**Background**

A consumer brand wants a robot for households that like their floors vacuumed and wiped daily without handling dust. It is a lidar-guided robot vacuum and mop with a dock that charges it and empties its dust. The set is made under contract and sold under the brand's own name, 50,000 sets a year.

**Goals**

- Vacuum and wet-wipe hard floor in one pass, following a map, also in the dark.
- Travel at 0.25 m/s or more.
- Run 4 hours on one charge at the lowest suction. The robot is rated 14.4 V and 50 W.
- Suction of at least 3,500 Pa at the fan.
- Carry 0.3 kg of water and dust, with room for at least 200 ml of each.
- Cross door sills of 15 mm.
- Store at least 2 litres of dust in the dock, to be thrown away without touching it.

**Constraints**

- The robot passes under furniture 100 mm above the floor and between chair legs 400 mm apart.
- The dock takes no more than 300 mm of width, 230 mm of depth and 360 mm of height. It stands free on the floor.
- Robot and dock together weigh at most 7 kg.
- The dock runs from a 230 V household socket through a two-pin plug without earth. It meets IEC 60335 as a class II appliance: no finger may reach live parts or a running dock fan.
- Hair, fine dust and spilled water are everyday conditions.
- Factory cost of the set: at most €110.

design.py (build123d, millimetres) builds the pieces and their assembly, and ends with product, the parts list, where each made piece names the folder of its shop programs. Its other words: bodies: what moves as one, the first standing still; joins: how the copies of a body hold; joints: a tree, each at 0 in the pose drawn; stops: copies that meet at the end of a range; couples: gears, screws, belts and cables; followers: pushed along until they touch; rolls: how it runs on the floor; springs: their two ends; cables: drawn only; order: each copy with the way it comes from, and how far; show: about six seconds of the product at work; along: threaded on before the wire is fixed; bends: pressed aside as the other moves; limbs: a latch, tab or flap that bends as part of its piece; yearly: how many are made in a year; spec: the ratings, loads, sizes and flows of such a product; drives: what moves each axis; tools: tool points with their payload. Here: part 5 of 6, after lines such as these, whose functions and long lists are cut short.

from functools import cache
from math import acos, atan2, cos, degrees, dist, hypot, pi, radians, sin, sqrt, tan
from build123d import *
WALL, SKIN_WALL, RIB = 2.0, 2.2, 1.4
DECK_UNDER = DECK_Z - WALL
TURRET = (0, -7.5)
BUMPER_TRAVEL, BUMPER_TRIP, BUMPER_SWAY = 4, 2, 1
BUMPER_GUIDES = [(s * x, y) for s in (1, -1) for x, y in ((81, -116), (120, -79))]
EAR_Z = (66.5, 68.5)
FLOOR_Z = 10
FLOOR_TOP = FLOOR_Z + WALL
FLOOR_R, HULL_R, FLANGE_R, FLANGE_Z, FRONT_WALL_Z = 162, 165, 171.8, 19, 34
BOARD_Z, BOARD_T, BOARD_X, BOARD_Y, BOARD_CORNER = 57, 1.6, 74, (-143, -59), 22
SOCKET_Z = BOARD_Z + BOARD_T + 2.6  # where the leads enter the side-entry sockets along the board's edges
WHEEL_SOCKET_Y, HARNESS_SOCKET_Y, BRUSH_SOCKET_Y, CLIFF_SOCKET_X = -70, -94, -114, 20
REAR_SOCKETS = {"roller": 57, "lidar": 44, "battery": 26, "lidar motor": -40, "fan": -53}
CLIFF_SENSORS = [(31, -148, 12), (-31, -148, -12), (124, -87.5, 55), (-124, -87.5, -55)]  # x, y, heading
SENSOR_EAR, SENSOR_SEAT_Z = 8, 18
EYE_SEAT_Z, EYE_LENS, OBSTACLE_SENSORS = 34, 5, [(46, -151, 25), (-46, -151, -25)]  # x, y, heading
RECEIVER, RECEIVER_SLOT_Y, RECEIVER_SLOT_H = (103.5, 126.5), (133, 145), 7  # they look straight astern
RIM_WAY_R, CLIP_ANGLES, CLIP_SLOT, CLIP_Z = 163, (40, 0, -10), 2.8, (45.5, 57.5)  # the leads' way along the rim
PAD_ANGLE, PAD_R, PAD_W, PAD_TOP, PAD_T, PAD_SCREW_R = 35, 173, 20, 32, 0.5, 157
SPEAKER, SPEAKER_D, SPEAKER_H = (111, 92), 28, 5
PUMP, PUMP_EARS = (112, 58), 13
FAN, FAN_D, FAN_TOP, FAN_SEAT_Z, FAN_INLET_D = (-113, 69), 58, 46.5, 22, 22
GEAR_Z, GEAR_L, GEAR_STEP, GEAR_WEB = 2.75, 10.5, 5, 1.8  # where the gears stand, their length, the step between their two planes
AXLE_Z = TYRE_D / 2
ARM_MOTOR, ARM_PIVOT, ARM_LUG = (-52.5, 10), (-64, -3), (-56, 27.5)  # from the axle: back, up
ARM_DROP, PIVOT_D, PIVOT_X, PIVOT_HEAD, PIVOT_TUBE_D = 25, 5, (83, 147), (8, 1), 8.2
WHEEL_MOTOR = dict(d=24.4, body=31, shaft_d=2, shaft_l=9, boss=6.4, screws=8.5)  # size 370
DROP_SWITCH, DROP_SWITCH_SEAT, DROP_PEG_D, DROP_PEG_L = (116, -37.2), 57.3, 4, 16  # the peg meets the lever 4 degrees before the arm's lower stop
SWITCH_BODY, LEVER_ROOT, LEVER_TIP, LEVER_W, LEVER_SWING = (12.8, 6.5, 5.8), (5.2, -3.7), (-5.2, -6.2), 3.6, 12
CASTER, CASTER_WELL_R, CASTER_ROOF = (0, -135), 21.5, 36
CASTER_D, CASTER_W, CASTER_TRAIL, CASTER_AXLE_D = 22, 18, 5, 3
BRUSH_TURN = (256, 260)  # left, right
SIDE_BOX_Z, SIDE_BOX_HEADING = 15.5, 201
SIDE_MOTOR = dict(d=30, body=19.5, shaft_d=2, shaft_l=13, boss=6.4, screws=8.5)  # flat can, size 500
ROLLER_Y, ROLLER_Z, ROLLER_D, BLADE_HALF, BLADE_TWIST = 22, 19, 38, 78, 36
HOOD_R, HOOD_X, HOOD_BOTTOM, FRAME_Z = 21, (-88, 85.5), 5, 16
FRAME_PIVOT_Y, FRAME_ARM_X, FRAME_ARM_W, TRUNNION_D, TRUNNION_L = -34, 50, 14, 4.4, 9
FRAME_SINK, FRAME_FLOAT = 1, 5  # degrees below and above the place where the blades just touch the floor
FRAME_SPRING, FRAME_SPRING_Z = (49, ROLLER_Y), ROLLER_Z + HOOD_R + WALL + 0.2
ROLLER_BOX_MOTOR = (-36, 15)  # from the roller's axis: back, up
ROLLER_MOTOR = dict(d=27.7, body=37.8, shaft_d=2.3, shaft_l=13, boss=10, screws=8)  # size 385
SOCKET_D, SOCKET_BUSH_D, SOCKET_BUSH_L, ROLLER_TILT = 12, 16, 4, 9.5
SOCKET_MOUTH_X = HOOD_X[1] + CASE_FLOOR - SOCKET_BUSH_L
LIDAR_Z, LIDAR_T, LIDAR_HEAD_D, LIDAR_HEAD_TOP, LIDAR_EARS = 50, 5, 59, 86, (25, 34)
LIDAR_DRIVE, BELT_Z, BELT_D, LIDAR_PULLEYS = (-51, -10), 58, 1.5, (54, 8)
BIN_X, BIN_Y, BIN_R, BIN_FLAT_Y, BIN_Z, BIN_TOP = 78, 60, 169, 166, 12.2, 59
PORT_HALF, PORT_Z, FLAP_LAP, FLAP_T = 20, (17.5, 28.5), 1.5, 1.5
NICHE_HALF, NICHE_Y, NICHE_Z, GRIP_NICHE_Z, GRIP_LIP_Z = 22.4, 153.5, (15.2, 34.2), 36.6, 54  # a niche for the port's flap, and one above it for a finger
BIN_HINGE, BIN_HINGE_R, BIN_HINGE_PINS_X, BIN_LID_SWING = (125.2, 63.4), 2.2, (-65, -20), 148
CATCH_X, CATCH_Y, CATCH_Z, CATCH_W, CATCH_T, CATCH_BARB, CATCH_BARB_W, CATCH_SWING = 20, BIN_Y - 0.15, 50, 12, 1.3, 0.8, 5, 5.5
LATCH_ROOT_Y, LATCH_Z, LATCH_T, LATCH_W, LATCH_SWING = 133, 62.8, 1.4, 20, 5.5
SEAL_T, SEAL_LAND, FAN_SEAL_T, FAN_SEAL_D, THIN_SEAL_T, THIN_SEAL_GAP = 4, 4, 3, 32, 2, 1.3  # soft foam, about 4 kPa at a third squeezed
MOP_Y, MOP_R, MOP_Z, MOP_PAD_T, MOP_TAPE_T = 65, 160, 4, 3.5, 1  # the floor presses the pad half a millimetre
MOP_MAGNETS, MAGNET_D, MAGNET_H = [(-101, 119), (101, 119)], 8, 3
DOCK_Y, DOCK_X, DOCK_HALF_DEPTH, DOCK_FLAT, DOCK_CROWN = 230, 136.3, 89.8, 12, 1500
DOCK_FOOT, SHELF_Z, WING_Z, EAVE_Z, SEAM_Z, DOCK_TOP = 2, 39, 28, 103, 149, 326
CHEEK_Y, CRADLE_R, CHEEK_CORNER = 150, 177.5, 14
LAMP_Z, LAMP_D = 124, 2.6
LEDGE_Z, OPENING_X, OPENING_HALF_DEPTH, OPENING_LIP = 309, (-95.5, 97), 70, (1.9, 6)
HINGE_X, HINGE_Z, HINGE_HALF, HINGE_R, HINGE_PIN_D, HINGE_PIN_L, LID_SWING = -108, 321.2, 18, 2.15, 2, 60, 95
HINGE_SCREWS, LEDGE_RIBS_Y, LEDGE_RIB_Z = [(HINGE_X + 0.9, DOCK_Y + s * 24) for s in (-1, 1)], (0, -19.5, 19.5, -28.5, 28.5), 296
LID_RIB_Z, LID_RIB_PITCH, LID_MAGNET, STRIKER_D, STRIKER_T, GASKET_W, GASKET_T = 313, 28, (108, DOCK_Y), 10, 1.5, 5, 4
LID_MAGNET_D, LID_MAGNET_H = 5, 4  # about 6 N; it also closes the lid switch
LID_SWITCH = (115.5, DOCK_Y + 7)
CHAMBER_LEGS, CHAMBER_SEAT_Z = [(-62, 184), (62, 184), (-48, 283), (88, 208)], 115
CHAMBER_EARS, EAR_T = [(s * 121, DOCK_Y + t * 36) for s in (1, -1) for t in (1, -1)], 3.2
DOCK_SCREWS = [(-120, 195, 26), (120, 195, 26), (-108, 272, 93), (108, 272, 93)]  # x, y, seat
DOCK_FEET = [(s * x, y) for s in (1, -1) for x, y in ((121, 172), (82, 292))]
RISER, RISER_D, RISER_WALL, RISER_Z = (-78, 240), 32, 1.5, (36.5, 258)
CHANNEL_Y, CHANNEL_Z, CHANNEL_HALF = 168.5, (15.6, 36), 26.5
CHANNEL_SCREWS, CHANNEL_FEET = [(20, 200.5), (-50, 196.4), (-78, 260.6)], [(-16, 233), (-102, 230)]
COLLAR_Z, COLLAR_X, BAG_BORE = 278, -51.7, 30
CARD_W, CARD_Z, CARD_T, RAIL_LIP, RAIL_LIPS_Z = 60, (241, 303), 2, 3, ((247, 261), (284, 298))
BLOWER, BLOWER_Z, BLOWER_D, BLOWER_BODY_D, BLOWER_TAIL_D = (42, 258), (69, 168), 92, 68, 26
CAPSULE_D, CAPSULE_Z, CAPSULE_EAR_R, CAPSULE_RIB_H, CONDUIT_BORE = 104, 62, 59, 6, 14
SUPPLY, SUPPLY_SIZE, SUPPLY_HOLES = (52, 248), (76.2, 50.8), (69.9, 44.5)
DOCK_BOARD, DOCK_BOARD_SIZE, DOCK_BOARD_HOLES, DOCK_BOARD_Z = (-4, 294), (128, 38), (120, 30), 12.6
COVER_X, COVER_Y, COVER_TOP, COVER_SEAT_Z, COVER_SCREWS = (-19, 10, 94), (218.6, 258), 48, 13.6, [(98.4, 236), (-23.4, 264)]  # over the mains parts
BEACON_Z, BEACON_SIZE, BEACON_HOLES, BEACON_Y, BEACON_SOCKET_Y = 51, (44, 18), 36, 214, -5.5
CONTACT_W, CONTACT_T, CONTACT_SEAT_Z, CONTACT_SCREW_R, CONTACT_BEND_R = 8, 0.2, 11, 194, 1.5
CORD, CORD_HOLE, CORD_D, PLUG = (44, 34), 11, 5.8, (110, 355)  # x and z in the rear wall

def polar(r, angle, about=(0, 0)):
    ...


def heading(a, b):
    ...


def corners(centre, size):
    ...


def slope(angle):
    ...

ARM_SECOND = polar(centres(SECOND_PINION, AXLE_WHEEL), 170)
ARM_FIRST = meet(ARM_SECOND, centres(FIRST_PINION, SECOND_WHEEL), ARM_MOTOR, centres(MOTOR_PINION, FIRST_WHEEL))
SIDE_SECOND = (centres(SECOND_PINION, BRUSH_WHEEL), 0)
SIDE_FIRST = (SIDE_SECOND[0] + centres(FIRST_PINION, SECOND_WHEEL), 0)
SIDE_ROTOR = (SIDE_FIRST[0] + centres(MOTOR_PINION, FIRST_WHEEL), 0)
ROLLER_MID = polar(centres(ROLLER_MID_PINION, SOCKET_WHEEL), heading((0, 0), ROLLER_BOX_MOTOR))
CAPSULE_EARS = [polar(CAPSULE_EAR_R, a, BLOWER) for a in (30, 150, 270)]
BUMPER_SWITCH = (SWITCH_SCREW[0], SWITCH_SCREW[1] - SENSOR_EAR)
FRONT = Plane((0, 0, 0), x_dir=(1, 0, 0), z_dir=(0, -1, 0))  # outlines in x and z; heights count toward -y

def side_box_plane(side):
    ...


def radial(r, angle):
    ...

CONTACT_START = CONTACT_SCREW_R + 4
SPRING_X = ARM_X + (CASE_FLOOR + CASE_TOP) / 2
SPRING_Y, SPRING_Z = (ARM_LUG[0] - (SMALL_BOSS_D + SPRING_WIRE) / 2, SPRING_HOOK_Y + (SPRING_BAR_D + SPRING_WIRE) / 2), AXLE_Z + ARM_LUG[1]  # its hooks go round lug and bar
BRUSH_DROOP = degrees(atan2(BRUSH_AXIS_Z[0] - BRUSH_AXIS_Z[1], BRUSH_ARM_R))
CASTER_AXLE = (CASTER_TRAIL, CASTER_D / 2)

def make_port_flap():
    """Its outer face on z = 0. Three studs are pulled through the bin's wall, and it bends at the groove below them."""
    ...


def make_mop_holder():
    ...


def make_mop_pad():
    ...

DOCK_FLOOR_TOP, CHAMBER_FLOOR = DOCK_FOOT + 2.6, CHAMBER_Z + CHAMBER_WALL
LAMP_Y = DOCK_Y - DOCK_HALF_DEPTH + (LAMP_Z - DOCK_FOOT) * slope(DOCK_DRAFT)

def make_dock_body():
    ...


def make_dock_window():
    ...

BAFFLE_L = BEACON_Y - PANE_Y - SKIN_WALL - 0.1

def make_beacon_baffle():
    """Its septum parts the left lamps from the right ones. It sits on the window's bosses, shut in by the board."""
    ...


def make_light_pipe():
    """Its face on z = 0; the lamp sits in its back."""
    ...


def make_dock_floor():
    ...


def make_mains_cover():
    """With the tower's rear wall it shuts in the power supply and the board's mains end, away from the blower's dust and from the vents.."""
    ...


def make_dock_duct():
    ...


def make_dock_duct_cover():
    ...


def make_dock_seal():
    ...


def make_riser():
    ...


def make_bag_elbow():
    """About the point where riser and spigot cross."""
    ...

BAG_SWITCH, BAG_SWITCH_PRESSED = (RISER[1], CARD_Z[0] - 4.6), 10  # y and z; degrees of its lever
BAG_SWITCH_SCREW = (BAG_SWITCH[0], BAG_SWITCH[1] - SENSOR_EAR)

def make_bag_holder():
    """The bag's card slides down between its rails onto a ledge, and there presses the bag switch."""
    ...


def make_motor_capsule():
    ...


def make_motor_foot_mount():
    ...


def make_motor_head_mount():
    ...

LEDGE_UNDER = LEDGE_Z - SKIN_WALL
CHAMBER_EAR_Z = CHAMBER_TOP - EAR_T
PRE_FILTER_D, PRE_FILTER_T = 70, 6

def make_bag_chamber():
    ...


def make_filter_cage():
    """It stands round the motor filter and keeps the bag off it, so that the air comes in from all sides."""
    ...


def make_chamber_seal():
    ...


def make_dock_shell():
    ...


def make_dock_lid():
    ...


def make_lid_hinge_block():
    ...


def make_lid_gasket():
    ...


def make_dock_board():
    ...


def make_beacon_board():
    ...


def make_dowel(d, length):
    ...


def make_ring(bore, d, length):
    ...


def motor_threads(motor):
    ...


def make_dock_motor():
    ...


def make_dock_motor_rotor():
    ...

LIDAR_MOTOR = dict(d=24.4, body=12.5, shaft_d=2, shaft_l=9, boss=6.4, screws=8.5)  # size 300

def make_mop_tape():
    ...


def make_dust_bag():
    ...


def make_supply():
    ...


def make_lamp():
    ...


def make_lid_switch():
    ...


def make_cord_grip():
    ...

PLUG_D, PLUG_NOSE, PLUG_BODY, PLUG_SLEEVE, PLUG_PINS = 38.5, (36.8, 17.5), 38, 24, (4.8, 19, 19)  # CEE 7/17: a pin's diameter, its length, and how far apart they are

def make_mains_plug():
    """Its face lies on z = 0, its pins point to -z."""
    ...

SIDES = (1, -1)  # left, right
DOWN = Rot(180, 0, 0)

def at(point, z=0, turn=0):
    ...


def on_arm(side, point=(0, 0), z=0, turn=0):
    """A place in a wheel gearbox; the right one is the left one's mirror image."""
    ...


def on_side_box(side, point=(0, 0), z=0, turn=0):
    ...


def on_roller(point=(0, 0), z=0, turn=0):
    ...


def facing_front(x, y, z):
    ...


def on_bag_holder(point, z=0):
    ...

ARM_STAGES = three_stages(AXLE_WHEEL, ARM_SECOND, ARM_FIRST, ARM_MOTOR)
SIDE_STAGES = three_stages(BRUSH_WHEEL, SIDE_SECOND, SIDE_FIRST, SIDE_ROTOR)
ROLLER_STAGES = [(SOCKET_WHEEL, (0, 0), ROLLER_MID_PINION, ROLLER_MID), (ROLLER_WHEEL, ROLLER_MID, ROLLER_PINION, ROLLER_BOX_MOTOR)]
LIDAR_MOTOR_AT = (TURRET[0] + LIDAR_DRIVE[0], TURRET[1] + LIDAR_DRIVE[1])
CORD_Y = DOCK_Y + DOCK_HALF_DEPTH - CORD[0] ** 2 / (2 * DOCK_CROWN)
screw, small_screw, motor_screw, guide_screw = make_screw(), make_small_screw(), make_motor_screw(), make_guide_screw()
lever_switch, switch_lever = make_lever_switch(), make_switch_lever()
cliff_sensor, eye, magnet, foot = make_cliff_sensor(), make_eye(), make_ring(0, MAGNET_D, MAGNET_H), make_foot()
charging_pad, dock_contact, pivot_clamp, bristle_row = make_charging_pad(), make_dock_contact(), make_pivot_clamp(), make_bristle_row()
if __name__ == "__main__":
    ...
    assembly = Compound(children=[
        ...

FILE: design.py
        facing_front(0, NICHE_Y + FLAP_T, 0) * make_port_flap(),  # Port flap-1
        Location() * make_mop_holder(),  # Mop holder-1
        *[at(p, z) * magnet for z in (FLOOR_Z, FLOOR_Z - MAGNET_H) for p in MOP_MAGNETS],  # Mop magnet
        Pos(0, 0, MOP_Z - MOP_TAPE_T) * make_mop_tape(),  # Mop tape-1
        Location() * make_mop_pad(),  # Mop pad-1
        Location() * make_dock_floor(),  # Dock floor-1
        *[at(p, DOCK_FOOT) * foot for p in DOCK_FEET],  # Dock foot
        Location() * make_dock_body(),  # Dock body-1
        *[Pos(x, y, seat - WALL) * DOWN * screw for x, y, seat in DOCK_SCREWS],  # Dock screw
        Location() * make_dock_window(),  # Dock window-1
        Pos(0, BEACON_Y - BAFFLE_L - 0.05, BEACON_Z) * FRONT.location * Rot(0, 180, 0) * make_beacon_baffle(),  # Beacon baffle-1
        facing_front(0, BEACON_Y + BOARD_T, BEACON_Z) * make_beacon_board(),  # Beacon board-1
        *[facing_front(s * BEACON_HOLES / 2, BEACON_Y + BOARD_T, BEACON_Z) * DOWN * small_screw for s in SIDES],  # Beacon screw
        facing_front(0, LAMP_Y - 0.2, LAMP_Z) * DOWN * make_light_pipe(),  # Light pipe-1
        facing_front(0, LAMP_Y + 9.2, LAMP_Z) * make_lamp(),  # Status lamp-1
        *[at(p, CONTACT_SEAT_Z, heading(p, (0, 0))) * dock_contact for p in radial(CONTACT_START, PAD_ANGLE)],  # Dock contact
        *[at(p, CONTACT_SEAT_Z + CONTACT_T) * small_screw for p in radial(CONTACT_SCREW_R, PAD_ANGLE)],  # Contact screw
        at(SUPPLY, DOCK_BOARD_Z) * make_supply(),  # Power supply-1
        at(DOCK_BOARD, DOCK_BOARD_Z) * make_dock_board(),  # Dock board-1
        *[at(p, DOCK_BOARD_Z + BOARD_T) * screw for p in corners(SUPPLY, SUPPLY_HOLES) + corners(DOCK_BOARD, DOCK_BOARD_HOLES)],  # Dock board screw
        Location() * make_mains_cover(),  # Mains cover-1
        *[at(p, COVER_SEAT_Z + WALL) * screw for p in COVER_SCREWS],  # Mains cover screw
        facing_front(CORD[0], CORD_Y, CORD[1]) * DOWN * make_cord_grip(),  # Cord grip-1
        Pos(PLUG[0] + PLUG_BODY + PLUG_SLEEVE, PLUG[1], PLUG_D / 2) * Rot(0, -90, 0) * make_mains_plug(),  # Mains plug-1
        Location() * make_dock_duct(),  # Dock duct-1
        Location() * make_dock_duct_cover(),  # Dock duct cover-1
        *[at(p, CHANNEL_Z[0] - WALL) * DOWN * small_screw for p in CHANNEL_SCREWS],  # Duct cover screw
        *[at(p, CHANNEL_Z[0] + WALL) * screw for p in CHANNEL_FEET],  # Dock duct screw
        facing_front(0, CHANNEL_Y + 0.1, 0) * make_dock_seal(),  # Dock seal-1
        at(RISER, RISER_Z[0]) * make_riser(),  # Riser-1
        at(RISER, COLLAR_Z) * make_bag_elbow(),  # Bag elbow-1
        Location() * make_bag_holder(),  # Bag holder-1
        on_bag_holder(BAG_SWITCH) * lever_switch,  # Bag switch-1
        on_bag_holder(BAG_SWITCH) * at(LEVER_ROOT, 0, -BAG_SWITCH_PRESSED) * Pos(-LEVER_ROOT[0], -LEVER_ROOT[1]) * switch_lever,  # Bag switch lever-1
        on_bag_holder(BAG_SWITCH_SCREW, -1.6) * DOWN * small_screw,  # Bag switch screw-1
        Location() * make_motor_capsule(),  # Motor capsule-1
        *[at(p, CHAMBER_SEAT_Z + EAR_T) * screw for p in CAPSULE_EARS],  # Capsule screw
        at(BLOWER, CAPSULE_Z + WALL) * make_ring(BLOWER_TAIL_D + 14, CAPSULE_D - 5, 10),  # Exhaust filter-1
        at(BLOWER, CAPSULE_Z + WALL) * make_motor_foot_mount(),  # Motor foot mount-1
        at(BLOWER, BLOWER_Z[0]) * make_dock_motor(),  # Dock motor-1
        at(BLOWER, BLOWER_Z[0]) * make_dock_motor_rotor(),  # Dock motor rotor-1
        at(BLOWER, BLOWER_Z[1]) * make_motor_head_mount(),  # Motor head mount-1
        Location() * make_bag_chamber(),  # Bag chamber-1
        *[at(p, CHAMBER_SEAT_Z + WALL) * screw for p in CHAMBER_LEGS],  # Chamber screw
        at(BLOWER, CHAMBER_FLOOR) * make_ring(0, PRE_FILTER_D, PRE_FILTER_T),  # Motor filter-1
        at(BLOWER, CHAMBER_FLOOR) * make_filter_cage(),  # Filter cage-1
        Location() * make_dust_bag(),  # Dust bag-1
        Location() * make_dock_shell(),  # Dock shell-1
        *[at(p, CHAMBER_EAR_Z) * DOWN * screw for p in CHAMBER_EARS],  # Dock shell screw
        at(LID_SWITCH, LEDGE_UNDER - 6) * make_lid_switch(),  # Lid switch-1
        Pos(0, 0, LEDGE_UNDER - THIN_SEAL_T) * make_chamber_seal(),  # Chamber seal-1
        at(LID_MAGNET, LEDGE_Z) * make_ring(0, STRIKER_D, STRIKER_T),  # Lid striker-1
        Pos(0, 0, LEDGE_Z) * make_lid_gasket(),  # Lid gasket-1
        Location() * make_lid_hinge_block(),  # Lid hinge block-1
        *[at(p, LEDGE_UNDER) * DOWN * screw for p in HINGE_SCREWS],  # Hinge screw
        facing_front(HINGE_X, DOCK_Y + HINGE_PIN_L / 2, HINGE_Z) * make_dowel(HINGE_PIN_D, HINGE_PIN_L),  # Hinge pin-1
        Location() * make_dock_lid(),  # Dock lid-1
        at(LID_MAGNET, LEDGE_Z + STRIKER_T) * make_ring(0, LID_MAGNET_D, LID_MAGNET_H),  # Lid magnet-1
    ])


# The product

WHITE, GLOSS, BLACK, GREY, SMOKE = "#f1f1f1 plastic", "#e6e6e6 plastic", "black plastic", "#3a3a3a plastic", "#141414 plastic"
POM, NYLON = ("acetal (POM)", "white plastic"), ("PA6", "#e6dcb8 plastic")
MADE = {
    "Chassis": ("ABS", WHITE), "Top shell": ("PC-ABS", WHITE), "Top plate": ("ABS", GLOSS), "Key pad": ("TPU", "#8c8c8c rubber"), "Turret cap": ("PC-ABS", WHITE),
    "Left grille": ("ABS", GREY), "Right grille": ("ABS", GREY), "Bumper": ("PC-ABS", WHITE), "Bumper window": ("PC", SMOKE), "Rubbing strip": ("rubber EPDM", "#2a2a2a rubber"),
    "Bumper spring": ("stainless spring steel 301", "stainless steel"), "Battery door": ("ABS", WHITE), "Main board": ("FR4", "green circuit board"),
    "Charging pad": ("brass C260", "nickel"), "Air duct": ("ABS", "light grey plastic"), "Fan seal": ("foam", "black foam"), "Outlet seal": ("foam", "black foam"),
    "Left wheel housing": ("ABS", BLACK), "Right wheel housing": ("ABS", BLACK), "Left arm case": ("ABS", GREY), "Right arm case": ("ABS", GREY),
    "Left arm cover": ("acetal (POM)", GREY), "Right arm cover": ("acetal (POM)", GREY), "Arm spring": ("stainless steel 304", "stainless steel"),
    "Motor pinion": POM, "First gear": NYLON, "Second gear": POM, "Axle gear": NYLON, "Brush gear": NYLON, "Wheel hub": ("ABS", GREY), "Tyre": ("TPE", "black rubber"),
    "Caster fork": ("PA6", BLACK), "Caster stem": ("cold-heading steel C10C", "zinc steel"), "Caster roller": ("acetal (POM)", BLACK),
    "Side gearbox case": ("ABS", BLACK), "Side gearbox cover": ("ABS", BLACK), "Side brush hub": ("TPU", "#8a8a8a plastic"),
    "Frame spring": ("stainless steel 304", "stainless steel"), "Bin lid seal": ("foam", "black foam"), "Chamber seal": ("foam", "black foam"),
    "Roller frame": ("PA6-GF30", "light grey plastic"), "Roller guard": ("ABS", "light grey plastic"), "Inlet seal": ("foam", "black foam"), "Pivot clamp": POM,
    "Inlet bellows": ("rubber CR", "black rubber"), "Inlet frame": ("ABS", "light grey plastic"), "Inlet flap": ("silicone", "grey rubber"), "Battery pad": ("foam", "black foam"),
    "Roller gearbox case": ("ABS", GREY), "Roller gearbox cover": ("PA6", GREY), "Roller pinion": POM, "Roller gear": NYLON, "Socket gear": POM,
    "Roller core": ("ABS", BLACK), "Roller sleeve": ("TPE", "#d8401e rubber"), "Roller drive plug": ("ABS", GREY), "Roller idle plug": ("ABS", GREY), "Roller bearing cap": POM,
    "Bin": ("ABS", "clear"), "Bin top": ("ABS", "clear"), "Bin latch": ("acetal (POM)", "#d0d0d0 plastic"), "Filter tray": ("ABS", GREY), "Bin lid": ("ABS", GREY),
    "Filler plug": ("silicone", "blue rubber"), "Port flap": ("rubber EPDM", "black rubber"), "Mop holder": ("ABS", "light grey plastic"),
    "Mop pad": ("felt", "grey cloth"),
    "Dock floor": ("ABS V0", "#dcdcdc plastic"), "Dock body": ("ABS V0", WHITE), "Dock window": ("PC", SMOKE), "Beacon board": ("FR4", "green circuit board"), "Light pipe": ("PC", "clear"),
    "Dock contact": ("phosphor bronze", "nickel"), "Dock board": ("FR4", "green circuit board"), "Dock duct": ("ABS", GREY), "Dock duct cover": ("PC", "clear"), "Dock seal": ("foam", "black foam"),
    "Riser": ("PVC", "grey plastic"), "Bag elbow": ("ABS", GREY), "Motor capsule": ("PP V0", BLACK), "Motor foot mount": ("rubber NR", "black rubber"), "Motor head mount": ("rubber NR", "black rubber"),
    "Beacon baffle": ("ABS", BLACK), "Mains cover": ("PP V0", BLACK), "Bag holder": ("ABS", GREY), "Filter cage": ("ABS", GREY),
    "Bag chamber": ("ABS V0", "light grey plastic"), "Dock shell": ("ABS", WHITE), "Lid gasket": ("foam", "black foam"), "Lid hinge block": ("PA6-GF30", WHITE), "Dock lid": ("PC-ABS", WHITE),
}
FLEXIBLE = ["Bumper spring", "Dock contact", "Bin latch"]
STANDARD = {
    "TAPPING 2.9x9.5": ["Shell screw", "Fan screw", "Air duct screw", "Lidar screw", "Housing screw", "Wheel screw", "Side gearbox screw", "Dock screw", "Dock board screw",
                        "Dock duct screw", "Capsule screw", "Chamber screw", "Dock shell screw", "Hinge screw", "Mains cover screw"],
    "TAPPING 2.2x6.5": ["Turret screw", "Leaf screw", "Bumper switch screw", "Door screw", "Board screw", "Cliff screw", "Sensor screw", "Pad screw", "Pump screw", "Coupling screw",
                        "Drop switch screw", "Arm screw", "Side cover screw", "Brush screw", "Clamp screw", "Roller cover screw", "Roller gearbox screw", "Latch screw", "Beacon screw",
                        "Contact screw", "Duct cover screw", "Inlet frame screw", "Bag switch screw"],
    "ISO7045 M2.5x5": ["Wheel motor screw", "Side motor screw", "Roller motor screw", "Lidar motor screw"],  # with a nylon locking patch
    "ISO2338 2x14": ["Arm gear pin", "Side gear pin", "Roller gear pin"], "ISO7089 M4": ["Caster washer"],
    "DIN6799 3.2": ["Caster clip"], "MAGNET 8x3": ["Mop magnet"], "MAGNET 5x4": ["Lid magnet"], "FOOT 12x2": ["Dock foot"], "LED 3": ["Status lamp"],
}


def unit(name, material, finish, grams, **more):
    return {"bought": name, "material": material, "finish": finish, "grams": grams, **more}


def motor_unit(piece, name, motor, grams):
    return {f"{piece} motor": unit(name, "steel", "zinc steel", 0.7 * grams, threads=motor_threads(motor)), f"{piece} rotor": unit(name, "steel", "copper", 0.3 * grams)}


BRONZE = ("sintered bronze SINT-A50, oil-soaked", "bronze, brass-coloured")
BLOWER_NAME = "vacuum blower, universal motor 230 V 800 W, 30000 rpm, double-insulated, with thermal cut-out and suppression chokes and capacitors"
FAN_NAME = "brushless fan motor 14.4 V 35 W in a suction scroll, 18000 rpm, 4000 Pa, with driver and speed signal"

SWITCH_NAME = "subminiature microswitch with lever, 13 x 6, 3 A, with ear"
LIDAR_NAME = "360 degree triangulation lidar scanner 5 V, class 1, with slotted encoder ring"
UNITS = {
    **motor_unit("Wheel", "brushed DC motor 370, 12 V, 6000 rpm, 0.0044 N m, knurled shaft, with Hall encoder", WHEEL_MOTOR, 58),
    **motor_unit("Side", "brushed DC motor 500, 12 V, 7000 rpm, 0.0015 N m, knurled shaft, with suppression capacitors", SIDE_MOTOR, 42),
    **motor_unit("Roller", "brushed DC motor 385, 12 V, 9500 rpm, 0.008 N m, knurled shaft, with suppression capacitors", ROLLER_MOTOR, 76),
    **motor_unit("Lidar", "brushed DC motor 300, 5 V, 3500 rpm, 0.0006 N m, knurled shaft, with suppression capacitors", LIDAR_MOTOR, 22),
    "Lidar base": unit(LIDAR_NAME, "PC", BLACK, 55), "Lidar head": unit(LIDAR_NAME, "PC", "#4a4a4a plastic", 70),
    "Lidar pulley": unit("motor pulley 8 mm for round belt", "acetal (POM)", BLACK, 0.4),
    "Lidar belt": unit("round drive belt 1.5 mm, endless, 200 long", "rubber", "black rubber", 0.5),
    "Fan housing": unit(FAN_NAME, "PC-ABS", "white plastic", 85), "Fan impeller": unit(FAN_NAME, "PA6-GF30", BLACK, 30),
    "Dock motor": unit(BLOWER_NAME, "steel", "zinc steel", 640), "Dock motor rotor": unit(BLOWER_NAME, "steel", "aluminium", 290),
    "Battery": unit("lithium-ion battery pack 4S2P 18650, 14.4 V 5.2 Ah, with protection board, thermistor, keyed contact pads and pull tab", "cells in a sleeve", "blue plastic", 395),
    "Battery socket": unit("battery contact block, three sprung poles, 8 A", "pbt", BLACK, 2), "Sinker": unit("sintered stainless pick-up strainer 9 x 5", "stainless steel", "stainless steel", 1.5),
    "Cliff sensor": unit("infrared cliff sensor 3.3 V", "PC", SMOKE, 2), "Wall sensor": unit("infrared wall sensor 3.3 V", "PC", SMOKE, 1),
    "Obstacle sensor": unit("infrared proximity sensor 3.3 V", "PC", SMOKE, 1),
    "Docking receiver": unit("infrared receiver 38 kHz 3.3 V", "PC", SMOKE, 1), "Bumper switch": unit("slotted optical switch 3.3 V", "PC", BLACK, 1),
    "Drop switch": unit(SWITCH_NAME, "pbt", BLACK, 0.9), "Drop switch lever": unit(SWITCH_NAME, "stainless steel", "stainless steel", 0.1),
    "Bag switch": unit(f"dust-tight {SWITCH_NAME}", "pbt", BLACK, 0.9), "Bag switch lever": unit(f"dust-tight {SWITCH_NAME}", "stainless steel", "stainless steel", 0.1),
    "Lid switch": unit("reed switch in a flat case, 0.5 A", "ABS", BLACK, 1),
    "Speaker": unit("voice prompt speaker, 28 mm, 8 ohm, 1 W", "steel", "zinc steel", 6), "Pump": unit("micro diaphragm water pump 5 V 1 W", "PP", "white plastic", 32),
    "Water coupling": unit("push-on water coupling with lip seal and hose barb", "PP", "white plastic", 1.5),
    "Guide screw": unit("washer-head tapping screw 2.2x4.5", "steel", "zinc steel", 0.5, threads=[{"male": True, "d": 2.2, "pitch": -0.8, "from": [0, 0, 0], "to": [0, 0, -4.5]}]),
    "Axle bush": unit("sintered bronze bush 8 x 12 x 8", *BRONZE, 3.3), "Brush bush": unit("sintered bronze bush 8 x 12 x 8", *BRONZE, 3.3),
    "Socket bush": unit("sintered bronze bush 12 x 16 x 4", *BRONZE, 2.3), "Idle bush": unit("sintered bronze bush 3 x 6 x 4", *BRONZE, 0.6),
    "Bristle tuft": unit("nylon bristle tuft 3 x 56", "nylon bristles", "#c8c8c8 plastic", 0.3), "Bristle row": unit("nylon bristle strip 9 x 156", "nylon bristles", BLACK, 3),
    "Filter": unit("pleated HEPA filter 82 x 54 x 9", "filter felt", "white paper", 9), "Mop tape": unit("self-adhesive hook tape for hook-and-loop cloth", "fabric", "grey cloth", 7),
    "Filter mesh": unit("washable nylon mesh pre-filter 82 x 54, in a frame", "fabric", "white cloth", 1.5),
    "Dust bag": unit("nonwoven dust bag with card collar and foam ring", "fabric", "white cloth", 28),  # drawn slack, at 1.9 litres; the air swells it to about 2.6
    "Motor filter": unit("filter foam disc 70 x 6", "foam", "black foam", 1),
    "Exhaust filter": unit("filter foam ring 99 x 40 x 10", "foam", "black foam", 2),  # it only quietens the exhaust, a part of which goes round it
    "Power supply": unit("open frame power supply 230 V to 24 V, 1.25 A, 30 W, class II", "circuit board", "green circuit board", 68),
    "Pivot pin": unit("steel pin 5 x 64, knurled under its flat head", "steel", "zinc steel", 10), "Caster axle": unit("steel pin 3 x 24, knurled at one end", "steel", "zinc steel", 1.3),
    "Idle pin": unit("ground steel pin 3 x 12, knurled at one end", "stainless steel", "stainless steel", 0.7),
    "Hinge pin": unit("hinge pin 2 x 60, knurled at one end", "stainless steel", "stainless steel", 1.5),
    "Bin hinge pin": unit("hinge pin 2 x 14, knurled at one end", "stainless steel", "stainless steel", 0.35),
    "Lid striker": unit("self-adhesive steel strike disc 10 x 1.5 for magnets", "steel", "zinc steel", 0.9),
    "Cord grip": unit("snap-in strain relief bush for 5.8 mm cord", "nylon", BLACK, 1),
    "Mains plug": unit("moulded two-pin mains plug CEE 7/17, 10 A 250 V, on cord H05VV-F 2 x 0.75", "PVC", "white plastic", 31),
}
pieces = {name: {"folder": name.lower().replace(" ", "_"), "material": material, "finish": finish, **({"flexible": True} if name in FLEXIBLE else {})} for name, (material, finish) in MADE.items()}
pieces |= {name: {"bought": size} for size, names in STANDARD.items() for name in names} | UNITS

X, Y, Z, NX, NY, NZ = [1, 0, 0], [0, 1, 0], [0, 0, 1], [-1, 0, 0], [0, -1, 0], [0, 0, -1]


def copies(name, count, group=1):
    """The copies of a piece; those of the given group, if they are dealt out in groups of that count."""
    return [f"{name}-{k + 1}" for k in range(count * (group - 1), count * group)]


def one(*names, k=1):
    return [f"{name}-{k}" for name in names]


def put(names, way=None, travel=30):
    return {"put": [names] if isinstance(names, str) else names, **({"from": way, "travel": travel} if way else {})}


def each(names, way, travel=30):
    return [put(name, way, travel) for name in names]


def group(name, first, *steps):
    return {"group": name, "steps": [put(first), *steps]}


def hinge(name, on, place, axis, **more):
    return {"name": name, "type": "hinge", "on": on, "moves": name, "at": [round(v, 3) for v in place], "axis": axis, **more}


def gearing(names, gears, stages):
    """Couples down a train, from its output back to the motor."""
    return [{"follows": names[k + 1], "drive": names[k], "ratio": -wheel[0] / small[0], "between": [gears[k + 1], gears[k]]} for k, (wheel, _, small, _) in enumerate(stages)]


bodies, joints, couples, followers, joins, stops, springs, drives, bench = {}, [], [], [], [], [], [], [], []
for k, (s, side) in enumerate(zip(SIDES, ("left", "right")), 1):
    case, cover, housing = one(*(f"{side.title()} {part}" for part in ("arm case", "arm cover", "wheel housing")))
    outward, inward = [s, 0, 0], [-s, 0, 0]

    # wheel module
    names = [f"{side} {part}" for part in ("wheel", "wheel second gear", "wheel first gear", "wheel rotor")]
    gears = one("Axle gear", "Second gear", "First gear", "Motor pinion", k=k)
    bodies[f"{side} arm"] = [case, cover, *one("Axle bush", "Wheel motor", k=k), *copies("Arm screw", 3, k), *copies("Arm gear pin", 2, k), *copies("Wheel motor screw", 2, k)]
    bodies |= dict(zip(names, [[gears[0], *one("Wheel hub", "Tyre", "Wheel screw", k=k)], [gears[1]], [gears[2]], [gears[3], f"Wheel rotor-{k}"]]))
    joints.append(hinge(f"{side} arm", "robot", on_arm(s, ARM_PIVOT).position, NX, range=[0, ARM_DROP], lifted=True))
    joints += [hinge(name, f"{side} arm", on_arm(s, p, GEAR_Z).position, X) for name, p in zip(names, ((0, 0), ARM_SECOND, ARM_FIRST, ARM_MOTOR))]
    couples += gearing(names, gears, ARM_STAGES)
    bodies[f"{side} drop lever"] = [f"Drop switch lever-{k}"]
    joints.append(hinge(f"{side} drop lever", "robot", (s * DROP_SWITCH[0] + LEVER_ROOT[0], DROP_SWITCH[1] + LEVER_ROOT[1], DROP_SWITCH_SEAT - SWITCH_BODY[2] / 2), NZ, range=[0, LEVER_SWING]))
    followers.append({"joint": f"{side} drop lever", "between": [f"Drop switch lever-{k}", case], "toward": -1})
    stops += [{"joint": f"{side} arm", "at": 0, "between": [cover, housing]}, {"joint": f"{side} arm", "at": ARM_DROP, "between": [case, "Chassis-1"]}]
    springs.append({"copy": f"Arm spring-{k}", "from": ["robot", [s * SPRING_X, SPRING_Y[1], SPRING_Z]], "to": [f"{side} arm", [s * SPRING_X, SPRING_Y[0], SPRING_Z]]})
    drives.append({"joint": names[0], "by": one("Wheel motor", "Wheel rotor", k=k), "rated": 0.19, "peak": 0.6, "speed": 530, "brake": False})
    joins += [[f"Axle bush-{k}", case, "press"], [gears[3], f"Wheel rotor-{k}", "press"], [f"Tyre-{k}", f"Wheel hub-{k}", "overmould"], [f"Pivot pin-{k}", housing, "press"]]
    bench += [group(f"{side} wheel motor", one("Wheel motor", "Wheel rotor", k=k)),
              group(f"{side} wheel", f"Wheel hub-{k}", {"put": [f"Tyre-{k}"], "in_place": "poured"}),  # injected round the hub
              group(f"{side} arm", case, put(f"Axle bush-{k}", inward, 12), put(f"@{side} wheel motor", inward, 15), put(copies("Wheel motor screw", 2, k), outward),
                    put(gears[3], outward, 20), put(copies("Arm gear pin", 2, k), outward), *each([gears[0], gears[2], gears[1], cover], outward, 35), put(copies("Arm screw", 3, k), outward),
                    put(f"@{side} wheel", inward, 45), put(f"Wheel screw-{k}", inward)),
              group(f"{side} wheel module", housing, put(one("Drop switch", "Drop switch lever", k=k), NZ, 60),
                    put(f"Drop switch screw-{k}", NZ, 60), put(f"@{side} arm", NZ, 60), put(f"Pivot pin-{k}", inward, 70), put(f"Arm spring-{k}", Z))]

    # side brush drive
    names = [f"{side} {part}" for part in ("brush", "brush second gear", "brush first gear", "brush rotor")]
    gears = [f"Brush gear-{k}", *one("Second gear", "First gear", "Motor pinion", k=k + 2)]
    tufts = copies("Bristle tuft", 3, k)
    bodies |= dict(zip(names, [[gears[0], *one("Side brush hub", "Brush screw", k=k), *tufts], [gears[1]], [gears[2]], [gears[3], f"Side rotor-{k}"]]))
    joints += [hinge(name, "robot", on_side_box(s, p, GEAR_Z).position, [0, 0, -s]) for name, p in zip(names, ((0, 0), SIDE_SECOND, SIDE_FIRST, SIDE_ROTOR))]
    couples += gearing(names, gears, SIDE_STAGES)
    drives.append({"joint": names[0], "by": one("Side motor", "Side rotor", k=k), "rated": 0.04, "peak": 0.15, "speed": 900, "brake": False})
    joins += [[f"Brush bush-{k}", f"Side gearbox case-{k}", "press"], [gears[3], f"Side rotor-{k}", "press"], *([f"Side brush hub-{k}", t, "overmould"] for t in tufts)]
    bench += [group(f"{side} side motor", one("Side motor", "Side rotor", k=k)),
              group(f"{side} side cover", f"Side gearbox cover-{k}", put(f"@{side} side motor", Z), put(copies("Side motor screw", 2, k), NZ), put(gears[3], NZ, 12)),
              group(f"{side} side drive", f"Side gearbox case-{k}", put(f"Brush bush-{k}", NZ, 12), put(copies("Side gear pin", 2, k), Z), *each([gears[0], gears[2], gears[1]], Z),
                    put(f"@{side} side cover", Z), put(copies("Side cover screw", 3, k), Z), *each(one("Bumper switch", "Bumper switch screw", k=k), Z)),
              # the tufts lie in the mould, and the hub is injected round their roots
              group(f"{side} brush", f"Side brush hub-{k}", *({"put": [t], "from": [*polar(1, BRUSH_TURN[k - 1] + a), -slope(BRUSH_DROOP)], "travel": 16} for t, a in zip(tufts, (0, 120, 240))))]

ROLLER = ["Roller core", "Roller sleeve", "Roller drive plug", "Roller idle plug", "Idle pin"]
bodies |= {
    "bumper": one("Bumper", "Bumper window", "Rubbing strip"),
    "caster": one("Caster fork", "Caster stem", "Caster washer", "Caster clip", "Caster axle"), "caster roller": one("Caster roller"),
    "roller frame": one("Roller frame", "Roller guard", "Roller gearbox case", "Roller gearbox cover", "Socket bush", "Roller gear pin", "Roller motor", "Roller bearing cap", "Idle bush")
    + copies("Roller cover screw", 3) + copies("Roller gearbox screw", 2) + copies("Roller motor screw", 2),
    "roller": one("Socket gear", *ROLLER) + copies("Bristle row", 2), "roller gear": one("Roller gear"), "roller rotor": one("Roller rotor", "Roller pinion"),
    "lidar": one("Lidar head"), "lidar rotor": one("Lidar rotor", "Lidar pulley"), "fan": one("Fan impeller"),
    "bin": one("Bin", "Bin top", "Bin latch", "Latch screw", "Filter tray", "Filter", "Filter mesh", "Bin lid seal", "Sinker", "Filler plug", "Port flap", "Inlet flap") + copies("Bin hinge pin", 2),
    "bin lid": one("Bin lid"),
    "dock fan": one("Dock motor rotor"), "lid": one("Dock lid", "Lid magnet"), "bag": one("Dust bag"), "bag lever": one("Bag switch lever"),
}
DOCK = (one("Dock floor", "Dock body", "Dock window", "Beacon board", "Light pipe", "Status lamp", "Power supply", "Dock board", "Cord grip", "Mains plug", "Dock duct", "Dock duct cover", "Dock seal", "Riser",
            "Bag elbow", "Motor capsule", "Exhaust filter", "Motor foot mount", "Dock motor", "Motor head mount", "Bag chamber", "Motor filter", "Dock shell", "Lid switch", "Lid gasket",
            "Lid hinge block", "Hinge pin", "Chamber seal", "Lid striker", "Beacon baffle", "Mains cover", "Bag holder", "Bag switch", "Bag switch screw", "Filter cage")
        + [c for name, count in (("Dock foot", 4), ("Dock screw", 4), ("Beacon screw", 2), ("Dock contact", 2), ("Contact screw", 2), ("Dock board screw", 8), ("Duct cover screw", 3),
                                 ("Dock duct screw", 2), ("Capsule screw", 3), ("Chamber screw", 4), ("Dock shell screw", 4), ("Hinge screw", 2), ("Mains cover screw", 2)) for c in copies(name, count)])
UNDOCKED, BIN_OUT, BAG_OUT = 200, 120, 150
bodies = {"robot": one("Chassis"), "dock": DOCK, **bodies}
joints += [
    # The dock stands free on the floor and the robot drives away from it; nothing joins the two
    {"name": "dock", "type": "slide", "on": "robot", "moves": "dock", "at": [0, CRADLE_R, 20], "axis": Y, "range": [0, UNDOCKED], "loose": True},
    # Struck on one side, the bumper also swings a little in its slots
    {"name": "bumper", "type": "slide", "on": "robot", "moves": "bumper", "at": [0, BUMPER_GUIDES[0][1], EAR_Z[0]], "axis": Y, "range": [0, BUMPER_TRAVEL]},
    {"name": "bin", "type": "slide", "on": "robot", "moves": "bin", "at": [0, BIN_Y, BIN_Z], "axis": Y, "range": [0, BIN_OUT], "comes_out": True,
     "after": {"dock": UNDOCKED, "latch": LATCH_SWING}, "holds_by": ["Bin latch-1", "Top shell-1"]},
    hinge("bin lid", "bin", (BIN_HINGE_PINS_X[0], *BIN_HINGE), NX, range=[0, BIN_LID_SWING], holds_by=one("Bin lid", "Bin"),
          after={"dock": UNDOCKED, "latch": LATCH_SWING, "bin": BIN_OUT, "lid catch": CATCH_SWING}),
    hinge("caster", "robot", (*CASTER, CASTER_ROOF), Z), hinge("caster roller", "caster", (0, CASTER[1] + CASTER_TRAIL, CASTER_AXLE[1]), X),
    # The floor lifts the frame against its spring, and the bellows follows it
    hinge("roller frame", "robot", (0, FRAME_PIVOT_Y, FRAME_Z), X, range=[-FRAME_SINK, FRAME_FLOAT], lifted=True, holds_by="load"),
    # On the floor the roller's blades run rearward, to the mouth, and the ends of their V lead
    *(hinge(name, "roller frame", on_roller(p, GEAR_Z).position, X) for name, p in (("roller", (0, 0)), ("roller gear", ROLLER_MID), ("roller rotor", ROLLER_BOX_MOTOR))),
    hinge("lidar", "robot", (*TURRET, BELT_Z), Z), hinge("lidar rotor", "robot", (*LIDAR_MOTOR_AT, BELT_Z), Z), hinge("fan", "robot", (*FAN, FAN_SEAT_Z), Z),
    hinge("dock fan", "dock", (*BLOWER, BLOWER_Z[0]), Z),
    # Shut, the lid's magnet holds it on the gasket; open, it leans past upright on its stop
    hinge("lid", "dock", (HINGE_X, DOCK_Y, HINGE_Z), NY, range=[0, LID_SWING], holds_by="hand"),
    {"name": "bag", "type": "slide", "on": "dock", "moves": "bag", "at": [COLLAR_X + CARD_T / 2, RISER[1], COLLAR_Z], "axis": Z, "range": [0, BAG_OUT], "comes_out": True,
     "after": {"lid": LID_SWING}, "holds_by": "hand"},
    hinge("bag lever", "dock", (on_bag_holder(BAG_SWITCH) * at(LEVER_ROOT, -SWITCH_BODY[2] / 2)).position, X, range=[-BAG_SWITCH_PRESSED, LEVER_SWING - BAG_SWITCH_PRESSED]),
]
springs.append({"copy": "Frame spring-1", "from": ["roller frame", [*FRAME_SPRING, FRAME_SPRING_Z]], "to": ["robot", [*FRAME_SPRING, DECK_UNDER]]})
followers.append({"joint": "bag lever", "between": one("Bag switch lever", "Dust bag"), "toward": -1})
couples += gearing(["roller", "roller gear", "roller rotor"], one("Socket gear", "Roller gear", "Roller pinion"), ROLLER_STAGES)
couples.append({"follows": "lidar rotor", "drive": "lidar", "between": one("Lidar pulley", "Lidar head"), "belt": "Lidar belt-1"})
stops += [{"joint": joint, "at": where, "between": one(a, b)} for joint, where, a, b in (
    ("bumper", 0, "Bumper", "Top shell"), ("bumper", BUMPER_TRAVEL, "Bumper", "Top shell"), ("roller frame", -FRAME_SINK, "Roller frame", "Chassis"),
    ("roller frame", FRAME_FLOAT, "Roller frame", "Top shell"), ("bin", 0, "Bin", "Chassis"), ("bin lid", 0, "Bin lid", "Bin lid seal"), ("bin lid", BIN_LID_SWING, "Bin lid", "Bin top"),
    ("bag", 0, "Dust bag", "Bag holder"), ("lid", 0, "Lid magnet", "Lid striker"), ("lid", LID_SWING, "Dock lid", "Lid hinge block"))]
drives += [{"joint": joint, "by": one(*by), "rated": rated, "peak": peak, "speed": 6 * rpm, "brake": False} for joint, by, rated, peak, rpm in (
    ("roller", ("Roller motor", "Roller rotor"), 0.04, 0.2, 1300), ("lidar", ("Lidar motor", "Lidar rotor"), 0.003, 0.008, 300),
    ("fan", ("Fan housing", "Fan impeller"), 0.012, 0.02, 18000), ("dock fan", ("Dock motor", "Dock motor rotor"), 0.15, 0.3, 30000))]
joins += [[*one(a, b), how] for how, pairs in {
    # Plate, key pad, strip, speaker, seals, pad, tape, switch and striker stick by adhesive film, the rest by cement
    "glue": [("Top plate", "Top shell"), ("Key pad", "Top shell"), ("Rubbing strip", "Bumper"), ("Speaker", "Chassis"), ("Fan seal", "Air duct"), ("Outlet seal", "Air duct"),
             ("Inlet seal", "Inlet frame"), ("Inlet bellows", "Inlet frame"), ("Roller drive plug", "Roller core"), ("Roller idle plug", "Roller core"), ("Battery pad", "Battery door"),
             ("Mop tape", "Mop holder"), ("Dock window", "Dock body"), ("Light pipe", "Dock body"), ("Status lamp", "Light pipe"), ("Dock seal", "Dock duct"), ("Riser", "Bag chamber"),
             ("Bag elbow", "Riser"), ("Lid switch", "Dock shell"), ("Lid gasket", "Dock shell"), ("Lid magnet", "Dock lid"), ("Bumper window", "Bumper"),
             ("Left grille", "Top shell"), ("Right grille", "Top shell"), ("Air duct", "Top shell"), ("Filter tray", "Bin"), ("Filter tray", "Bin top"), ("Bin lid seal", "Bin top"),
             ("Chamber seal", "Dock shell"), ("Lid striker", "Dock shell"), ("Bag holder", "Bag elbow")],
    "press": [("Caster stem", "Caster fork"), ("Caster axle", "Caster fork"), ("Socket bush", "Roller gearbox case"), ("Roller pinion", "Roller rotor"), ("Idle pin", "Roller idle plug"),
              ("Idle bush", "Roller bearing cap"), ("Lidar pulley", "Lidar rotor"), ("Filler plug", "Bin top"), ("Hinge pin", "Lid hinge block"),
              ("Exhaust filter", "Motor capsule")],
    "weld": [("Bin top", "Bin")],  # on a hot plate
    "overmould": [("Roller sleeve", "Roller core")], "snap": [("Roller guard", "Roller frame"), ("Caster clip", "Caster stem"), ("Cord grip", "Dock body"), ("Port flap", "Bin")],
    "rests": [("Filter cage", "Bag chamber")],
    "sew": [("Mop pad", "Mop tape")],  # hook and loop: the pad peels off for washing
}.items() for a, b in pairs]
joins += [[row, "Roller sleeve-1", "glue"] for row in copies("Bristle row", 2)]
joins += [[foot, "Dock floor-1", "glue"] for foot in copies("Dock foot", 4)]
joins += [[hinge_pin, "Bin top-1", "press"] for hinge_pin in copies("Bin hinge pin", 2)]
joins += [[magnet, seat, "glue"] for k, seat in enumerate(one("Chassis", "Mop holder"), 1) for magnet in copies("Mop magnet", 2, k)]
joins += [[a, b, "magnet"] for a, b in zip(copies("Mop magnet", 2, 2), copies("Mop magnet", 2))]

order = bench + [
    group("caster", "Caster fork-1", put("Caster stem-1", NZ), put("Caster washer-1", Z), put("Caster roller-1", NZ), put("Caster axle-1", X)),
    group("roller gearbox", "Roller gearbox case-1", put("Socket bush-1", NX, 10), put(one("Roller motor", "Roller rotor"), NX, 20), put(copies("Roller motor screw", 2), X),
          *each(one("Roller pinion", "Socket gear", "Roller gear pin", "Roller gear", "Roller gearbox cover"), X), put(copies("Roller cover screw", 3), X)),
    group("bearing cap", "Roller bearing cap-1", put("Idle bush-1", X, 8)),
    # the sleeve is injected round the core
    group("roller", "Roller core-1", {"put": ["Roller sleeve-1"], "in_place": "poured"}, put("Bristle row-1", Y), put("Bristle row-2", NY), put("Roller drive plug-1", X),
          *each(["Roller idle plug-1", "Idle pin-1", "@bearing cap"], NX)),
    group("fixed mouth", "Inlet frame-1", put("Inlet seal-1", Y), put("Inlet bellows-1", NY)),
    group("roller unit", "Roller frame-1", put("@fixed mouth", Y), put("@roller gearbox", X, 50), put(copies("Roller gearbox screw", 2), X)),
    group("lidar motor", one("Lidar motor", "Lidar rotor")),
    # the belt is stretched over head and pulley
    group("lidar", one("Lidar base", "Lidar head"), put("@lidar motor", NZ), put(copies("Lidar motor screw", 2), Z), put("Lidar pulley-1", Z, 12), {"put": ["Lidar belt-1"], "in_place": "wound"}),
    group("air duct", "Air duct-1", put("Fan seal-1", NZ), put("Outlet seal-1", Y)),
    group("bumper", "Bumper-1", *each(one("Bumper window", "Rubbing strip"), NY, 180)),
    group("top", "Top shell-1", put("Left grille-1", X, 100), put("Right grille-1", NX, 100), *each(["@lidar", "@air duct", "Water coupling-1", "@bumper"], NZ, 70),
          put(copies("Lidar screw", 4) + copies("Air duct screw", 2) + copies("Guide screw", 4) + one("Coupling screw"), NZ, 60),
          put("Turret cap-1", Z), put(copies("Turret screw", 4), Z), put("Key pad-1", Z), put("Top plate-1", Z)),
    group("filter tray", "Filter tray-1", put("Inlet flap-1", NY)),
    group("bin", "Bin-1", put("Port flap-1", Y), *each(["Sinker-1", "@filter tray", *one("Bin top", "Bin latch", "Latch screw", "Filler plug", "Bin lid seal", "Filter mesh", "Filter", "Bin lid")], Z, 50),
          put("Bin hinge pin-1", NX), put("Bin hinge pin-2", X)),
    group("battery door", "Battery door-1", put("Battery pad-1", Z)),
    group("mop", "Mop holder-1", put(copies("Mop magnet", 2, 2), Z), *each(one("Mop tape", "Mop pad"), NZ)),
    group("dock duct", "Dock duct-1", put("Dock duct cover-1", NZ), put(copies("Duct cover screw", 3), NZ), put("Dock seal-1", NY)),
    group("dock window", "Dock window-1", *each(one("Beacon baffle", "Beacon board"), Y), put(copies("Beacon screw", 2), Y)),
    group("dock floor", "Dock floor-1", put(copies("Dock foot", 4), NZ), put(["@dock duct"], Z, 40), put(one("Power supply", "Dock board") + copies("Dock contact", 2), Z, 40),
          put(copies("Dock duct screw", 2) + copies("Dock board screw", 8) + copies("Contact screw", 2), Z), put("Mains cover-1", Z, 50), put(copies("Mains cover screw", 2), Z, 50)),
    group("lid", "Dock lid-1", put(one("Lid hinge block", "Lid magnet"), NZ), put("Hinge pin-1", Y, 70)),
    group("bag holder", "Bag holder-1", put(one("Bag switch", "Bag switch lever"), X), put("Bag switch screw-1", X), put("Bag elbow-1", NX)),
    group("chamber", "Bag chamber-1", put("Riser-1", Z, 280), put("@bag holder", Z, 140)),
    group("tower", "Dock shell-1", put(one("Lid gasket", "Lid striker"), Z), put("@lid", Z), put(copies("Hinge screw", 2) + one("Lid switch"), NZ, 170), put("Chamber seal-1", NZ, 170),
          put("@chamber", NZ, 170), put(copies("Dock shell screw", 4), NZ, 170)),
    group("dock", "Dock body-1", put("@dock window", NY, 90), put("Light pipe-1", Y, 15), put("Status lamp-1", Y, 15),
          put("Motor capsule-1", Z, 110), put(copies("Capsule screw", 3), Z, 50), *each(one("Exhaust filter", "Motor foot mount"), Z, 90), put(one("Dock motor", "Dock motor rotor"), Z, 90),
          put("Motor head mount-1", Z), put("@tower", Z, 165),
          *(step | {"aside": dict.fromkeys(bodies["lid"], [0, 0, 260])}
            for step in (put(copies("Chamber screw", 4), Z, 210), *each(one("Motor filter", "Filter cage", "Dust bag"), Z, BAG_OUT))),
          put("@dock floor", NZ, 100), put(copies("Dock screw", 4), NZ, 100), put("Cord grip-1", Y)),
    put("Chassis-1"), put(copies("Mop magnet", 2), NZ),
    *each(["@left wheel module", "@right wheel module", "@roller unit", "@left side drive", "@right side drive"], Z, 70),
    put(copies("Pivot clamp", 2) + copies("Cliff sensor", 4) + copies("Charging pad", 2) + copies("Docking receiver", 2) + copies("Obstacle sensor", 2) + one("Wall sensor", "Speaker", "Pump"), Z, 60),
    put(copies("Housing screw", 6) + copies("Side gearbox screw", 4) + copies("Clamp screw", 2) + copies("Cliff screw", 4) + copies("Pad screw", 2) + copies("Sensor screw", 5)
        + copies("Pump screw", 2) + copies("Inlet frame screw", 2), Z, 60),
    put(one("Fan housing", "Fan impeller"), Z, 60), put(copies("Fan screw", 2), Z, 50),
    put("@caster", NZ, 45), put("Caster clip-1", NX, 8), put("Bumper spring-1", Z), put(copies("Leaf screw", 2), Z), *each(["Docking receiver-3", "Sensor screw-6"], Z),
    put(one("Battery socket", "Frame spring"), Z), put("Main board-1", Z), put(copies("Board screw", 4), Z), put("@top", Z, 70), put(copies("Shell screw", 6), NZ, 60),
    *each(["Battery-1", "@battery door"], NZ, 50), put(copies("Door screw", 3), NZ),
    {"put": ["@roller"], "turn": {"at": [SOCKET_MOUTH_X + 1, ROLLER_Y, ROLLER_Z + 2], "axis": NY, "angle": ROLLER_TILT}, "path": [[-9, 0, -9 * slope(ROLLER_TILT)], [0, 0, -45]]},
    *each(["Roller guard-1", "@left brush", "@right brush", "@mop"], NZ), put(copies("Brush screw", 2), NZ),
    put("@bin", Y, 125), put("@dock", Y, 90), put("Mains plug-1", Z),
]


def lead(d, colour, *way, body="robot", starts_on=None):
    """A cable along straight runs, its corners rounded to three and a third diameters; its first point may lie on a moving body."""
    points = [Vector(p) for p in way]
    runs = [(b - a).normalized() for a, b in zip(points, points[1:])]
    through = [(points[0], runs[0])]
    for corner, u, v in zip(points[1:], runs, runs[1:]):
        cut = 3.3 * d * slope(u.get_angle(v) / 2)
        through += [(corner - u * cut, u), (corner + v * cut, v)]
    through.append((points[-1], runs[-1]))
    return {"d": d, "finish": colour if " " in colour else f"{colour} plastic",
            "through": [[starts_on if starts_on and k == 0 else body, [round(c, 2) for c in p], [round(c, 3) for c in u]] for k, (p, u) in enumerate(through)]}


def along_rim(side, first, z):
    """Forward along the inside of the skirt, round the wheel housing, toward the harness socket."""
    return [(side * x, y, z) for x, y in (polar(RIM_WAY_R, a) for a in (*range(first, -21, -10), -27))] + [(side * 128, -92, z)]


# The pin of each lead; of a pair, the red one's first. Pins count rearward along the main board's left edge, forward along its right edge, and toward +x along its front edge.
PH_PITCH, XH_PITCH, ZH_PITCH = 2, 2.5, 1.5  # JST
WHEEL_PINS = {"ways": 7, "motor": (2, 1), "encoder": 5, "drop": (7, 4)}
HARNESS_PINS = {1: {"ways": 12, "charge": 2, "speaker": (3, 4), "pump": (5, 6), "3.3 V": 7, "ground": 8, "cliff": 10, "bumper": 11, "receiver": 12},
                -1: {"ways": 9, "3.3 V": 1, "ground": 2, "cliff": 4, "bumper": 5, "receiver": 6, "wall": 7, "charge": 8}}
FRONT_PINS = {"ways": 8, "obstacle": (4, 5), "cliff": (6, 7), "receiver": 8}  # left, right


def pin_at(pins, use, pole=1):
    """From the middle of its PH socket."""
    number = pins[use][pole < 0] if isinstance(pins[use], tuple) else pins[use]
    return (number - (pins["ways"] + 1) / 2) * PH_PITCH


def to_wheel(side, use, pole=1):
    return [(x, WHEEL_SOCKET_Y + side * pin_at(WHEEL_PINS, use, pole), SOCKET_Z) for x in (78, BOARD_X)]


def to_harness(side, use, pole=1):
    """Ahead of the shell's screw tower, and into its pin."""
    y = HARNESS_SOCKET_Y + side * pin_at(HARNESS_PINS[side], use, pole)
    return mirrored(side, (91, y - 7, SOCKET_Z), (78, y, SOCKET_Z), (BOARD_X, y, SOCKET_Z))


def to_rear(socket, pin_x=0, reach=7):
    return [(REAR_SOCKETS[socket] + pin_x, BOARD_Y[1] + reach, SOCKET_Z), (REAR_SOCKETS[socket] + pin_x, BOARD_Y[1] - 2, SOCKET_Z)]


def to_front(use, side, lane_y, z):
    return [(CLIFF_SOCKET_X + pin_at(FRONT_PINS, use, side), y, z) for y in (lane_y, BOARD_Y[0])]


def mirrored(side, *way):
    return [(side * x, y, z) for x, y, z in way]


# Rails. Mains 230 V 4 A: cord, fuse, varistor and X capacitor on the dock board, then the power supply and, through the two-pole relay with its snubber, the blower.
#   24 V 1.25 A from the power supply: dock board, its switch, dock contacts, charging pads, charger U9 on the main board, which by itself holds 0.9 A and 16.8 V on the pack.
#   14.4 V 5 A from the battery, through the main board's fuse and main switch Q9: wheel bridges, brush and roller switches, fan.
#   The start key or the dock's 24 V turns Q9 on, and the processor holds it on: switched off, the robot draws nothing, and a flat one wakes on its dock.
#   5 V 2 A from the main board's converter: mapping module A1, pump, speaker amplifier and, through the switch Q11, the lidar. 3.3 V 0.6 A from its regulator: processor, radio, gyro, sensors, encoders.
# Wheel motors (1.5 A peak): DRV8871 bridges U5, U6; they share sockets J2, J3 with their Hall encoders and drop switches. The bridges brake by shorting.
# Side motors (0.6 A): switches Q1, Q2, each with a shunt and a resettable fuse, sockets J4, J5. Roller motor (2 A): Q3 with a shunt, J6. Lidar motor: Q4, J7. Pump: Q5, J10.
# Fan (2.4 A): its own driver, speed command and speed signal on J8. Lidar: serial line from J9 to the mapping module. Battery and its thermistor: J1.
# Left harness J10 and right harness J11: outer cliff sensors, bumper switches, rear docking receivers, charging pads, wall sensor, pump, speaker.
# Front harness J12: front cliff sensors, obstacle sensors, front docking receiver.
# Dock board: mains J1, power supply J2, blower J3, and, each with a plug that fits no other, 24 V J4, contacts J5, beacon board J6, status lamp J7;
#   the bag switch J9 and the lid switch J8 lie in series with the relay's coil.
# There is no stop button: either key, a lifted wheel or a cliff stops all drives.
# The leads and the hose that go to the top shell lie in loops, so that it can stand on edge beside the chassis while they are plugged.
POLES = ((1, "red"), (-1, "black"))
cables = []
for s, side in zip(SIDES, ("left", "right")):
    pad_x, pad_y = polar(PAD_SCREW_R, 90 - PAD_ANGLE)
    plug_y, plug_z = polar(11, heading(ARM_FIRST, ARM_MOTOR), (ARM_MOTOR[0], AXLE_Z + ARM_MOTOR[1]))
    cliff_y, obstacle_y, front_z = -150.5 + s, -150.5 - s, SOCKET_Z + 0.75 * (1 + s)
    cables += [
        lead(2, "grey", *mirrored(s, (91, plug_y, plug_z), (92, -57, 61.5), *to_wheel(s, "encoder")), starts_on=f"{side} arm"),
        lead(1.6, "grey", *mirrored(s, (*CLIFF_SENSORS[2][:2], SENSOR_SEAT_Z + 5), (*CLIFF_SENSORS[2][:2], 38)), *to_harness(s, "cliff")),
        lead(1.4, "grey", *mirrored(s, (*CLIFF_SENSORS[0][:2], SENSOR_SEAT_Z + 5), (*CLIFF_SENSORS[0][:2], 42), (CLIFF_SENSORS[0][0] + 3, cliff_y, front_z)), *to_front("cliff", s, cliff_y, front_z)),
        lead(1.4, "grey", *mirrored(s, (*OBSTACLE_SENSORS[0][:2], EYE_SEAT_Z + 2 * EYE_LENS), (OBSTACLE_SENSORS[0][0], obstacle_y, front_z)), *to_front("obstacle", s, obstacle_y, front_z)),
        lead(1.4, "red" if s > 0 else "black", *mirrored(s, (pad_x + 3.5, pad_y - 2.3, FLANGE_Z + PAD_T), (pad_x + 3.5, pad_y - 2.3, 44), (114, 114, 52)), *along_rim(s, 40, 52), *to_harness(s, "charge")),
        lead(1.4, "grey", *mirrored(s, (*RECEIVER, EYE_SEAT_Z + 2 * EYE_LENS), (*RECEIVER, 50)), *along_rim(s, 40, 50), *to_harness(s, "receiver"))]
    for pole, colour in POLES:
        z = 58 + 0.6 * pole
        cables.append(lead(1.1, colour, *mirrored(s, (91, plug_y - 2.4, plug_z + 0.6 * pole), (91.5, -63, z), (82, -64, z), *to_wheel(s, "motor", pole)), starts_on=f"{side} arm"))
        z, drop_pin = 61 + 0.55 * pole, to_wheel(s, "drop", pole)
        cables.append(lead(1, colour, *mirrored(s, (DROP_SWITCH[0] - SWITCH_BODY[0] / 2, DROP_SWITCH[1], DROP_SWITCH_SEAT - 1.6 + 0.55 * pole), (102, -39, z - 2), (91, -50, z), (89, -56, z), (83, -56, z),
                                                (82 - 0.7 * s * pole, drop_pin[0][1] + 1.5, z + 4), *drop_pin)))
        x, y = polar(pole * SIDE_MOTOR["screws"], SIDE_BOX_HEADING + 90, tuple(side_box_plane(1).from_local_coords((*SIDE_ROTOR, 0)))[:2])
        cables.append(lead(1.1, colour, *mirrored(s, (x, y, 54), (82 + pole, -125 - pole, 55), (83 + pole, BRUSH_SOCKET_Y + pole, SOCKET_Z), (BOARD_X, BRUSH_SOCKET_Y + pole, SOCKET_Z))))
    for k, (use, colour) in enumerate((("3.3 V", "red"), ("ground", "black"), ("bumper", "yellow")), -1):
        switch_pin = to_harness(s, use)[1:]
        cables.append(lead(1, colour, *mirrored(s, (BUMPER_SWITCH[0] - 5.2 + 1.2 * s * k, BUMPER_SWITCH[1] + 3, 57), (84 + 1.2 * s * k, switch_pin[0][1] - 4, 57)), *switch_pin))
for pole, colour in POLES:
    roller_y, roller_z = polar(pole * ROLLER_MOTOR["screws"], heading(ROLLER_BOX_MOTOR, ROLLER_MID) + 90, (ROLLER_Y + ROLLER_BOX_MOTOR[0], ROLLER_Z + ROLLER_BOX_MOTOR[1]))
    roller_x = HOOD_X[1] - ROLLER_MOTOR["body"] - 3
    cables += [
        lead(1.3, colour, (roller_x, roller_y, roller_z), (roller_x - 8, roller_y, roller_z), (roller_x - 4, -34, 44 + pole), *to_rear("roller", pole, 12), starts_on="roller frame"),
        lead(1.1, colour, (LIDAR_MOTOR_AT[0], LIDAR_MOTOR_AT[1] + pole * LIDAR_MOTOR["screws"], LIDAR_Z - LIDAR_MOTOR["body"] - 3),
             (LIDAR_MOTOR_AT[0] + 4, LIDAR_MOTOR_AT[1] + pole * LIDAR_MOTOR["screws"], 28), (-28, -19 + pole, 27), (24 + pole, -19 + pole, 27), (24 + pole, -39 - pole, 29),
             (-40 - pole, -39 - pole, 31), *to_rear("lidar motor", pole, 12)),
        lead(1.6, colour, (*polar(FAN_D / 2, -55, FAN), 36 + pole), (-96, 15, 40 + pole), (-76, -22, 48 + pole), *to_rear("fan", 3.7 * pole, 14)),
        lead(1.1, colour, (PUMP[0] + 32, PUMP[1] + 4 * pole, FLANGE_Z + 8), (PUMP[0] + 38, PUMP[1] + 4 * pole, FLANGE_Z + 10), *along_rim(1, 10, 55 + 0.7 * pole), *to_harness(1, "pump", pole)),
        lead(1, colour, (SPEAKER[0] + 3 * pole, SPEAKER[1], FLOOR_TOP + SPEAKER_H), (SPEAKER[0] + 3 * pole, SPEAKER[1], 30), *along_rim(1, 30, 47.5 + 0.6 * pole), *to_harness(1, "speaker", pole))]
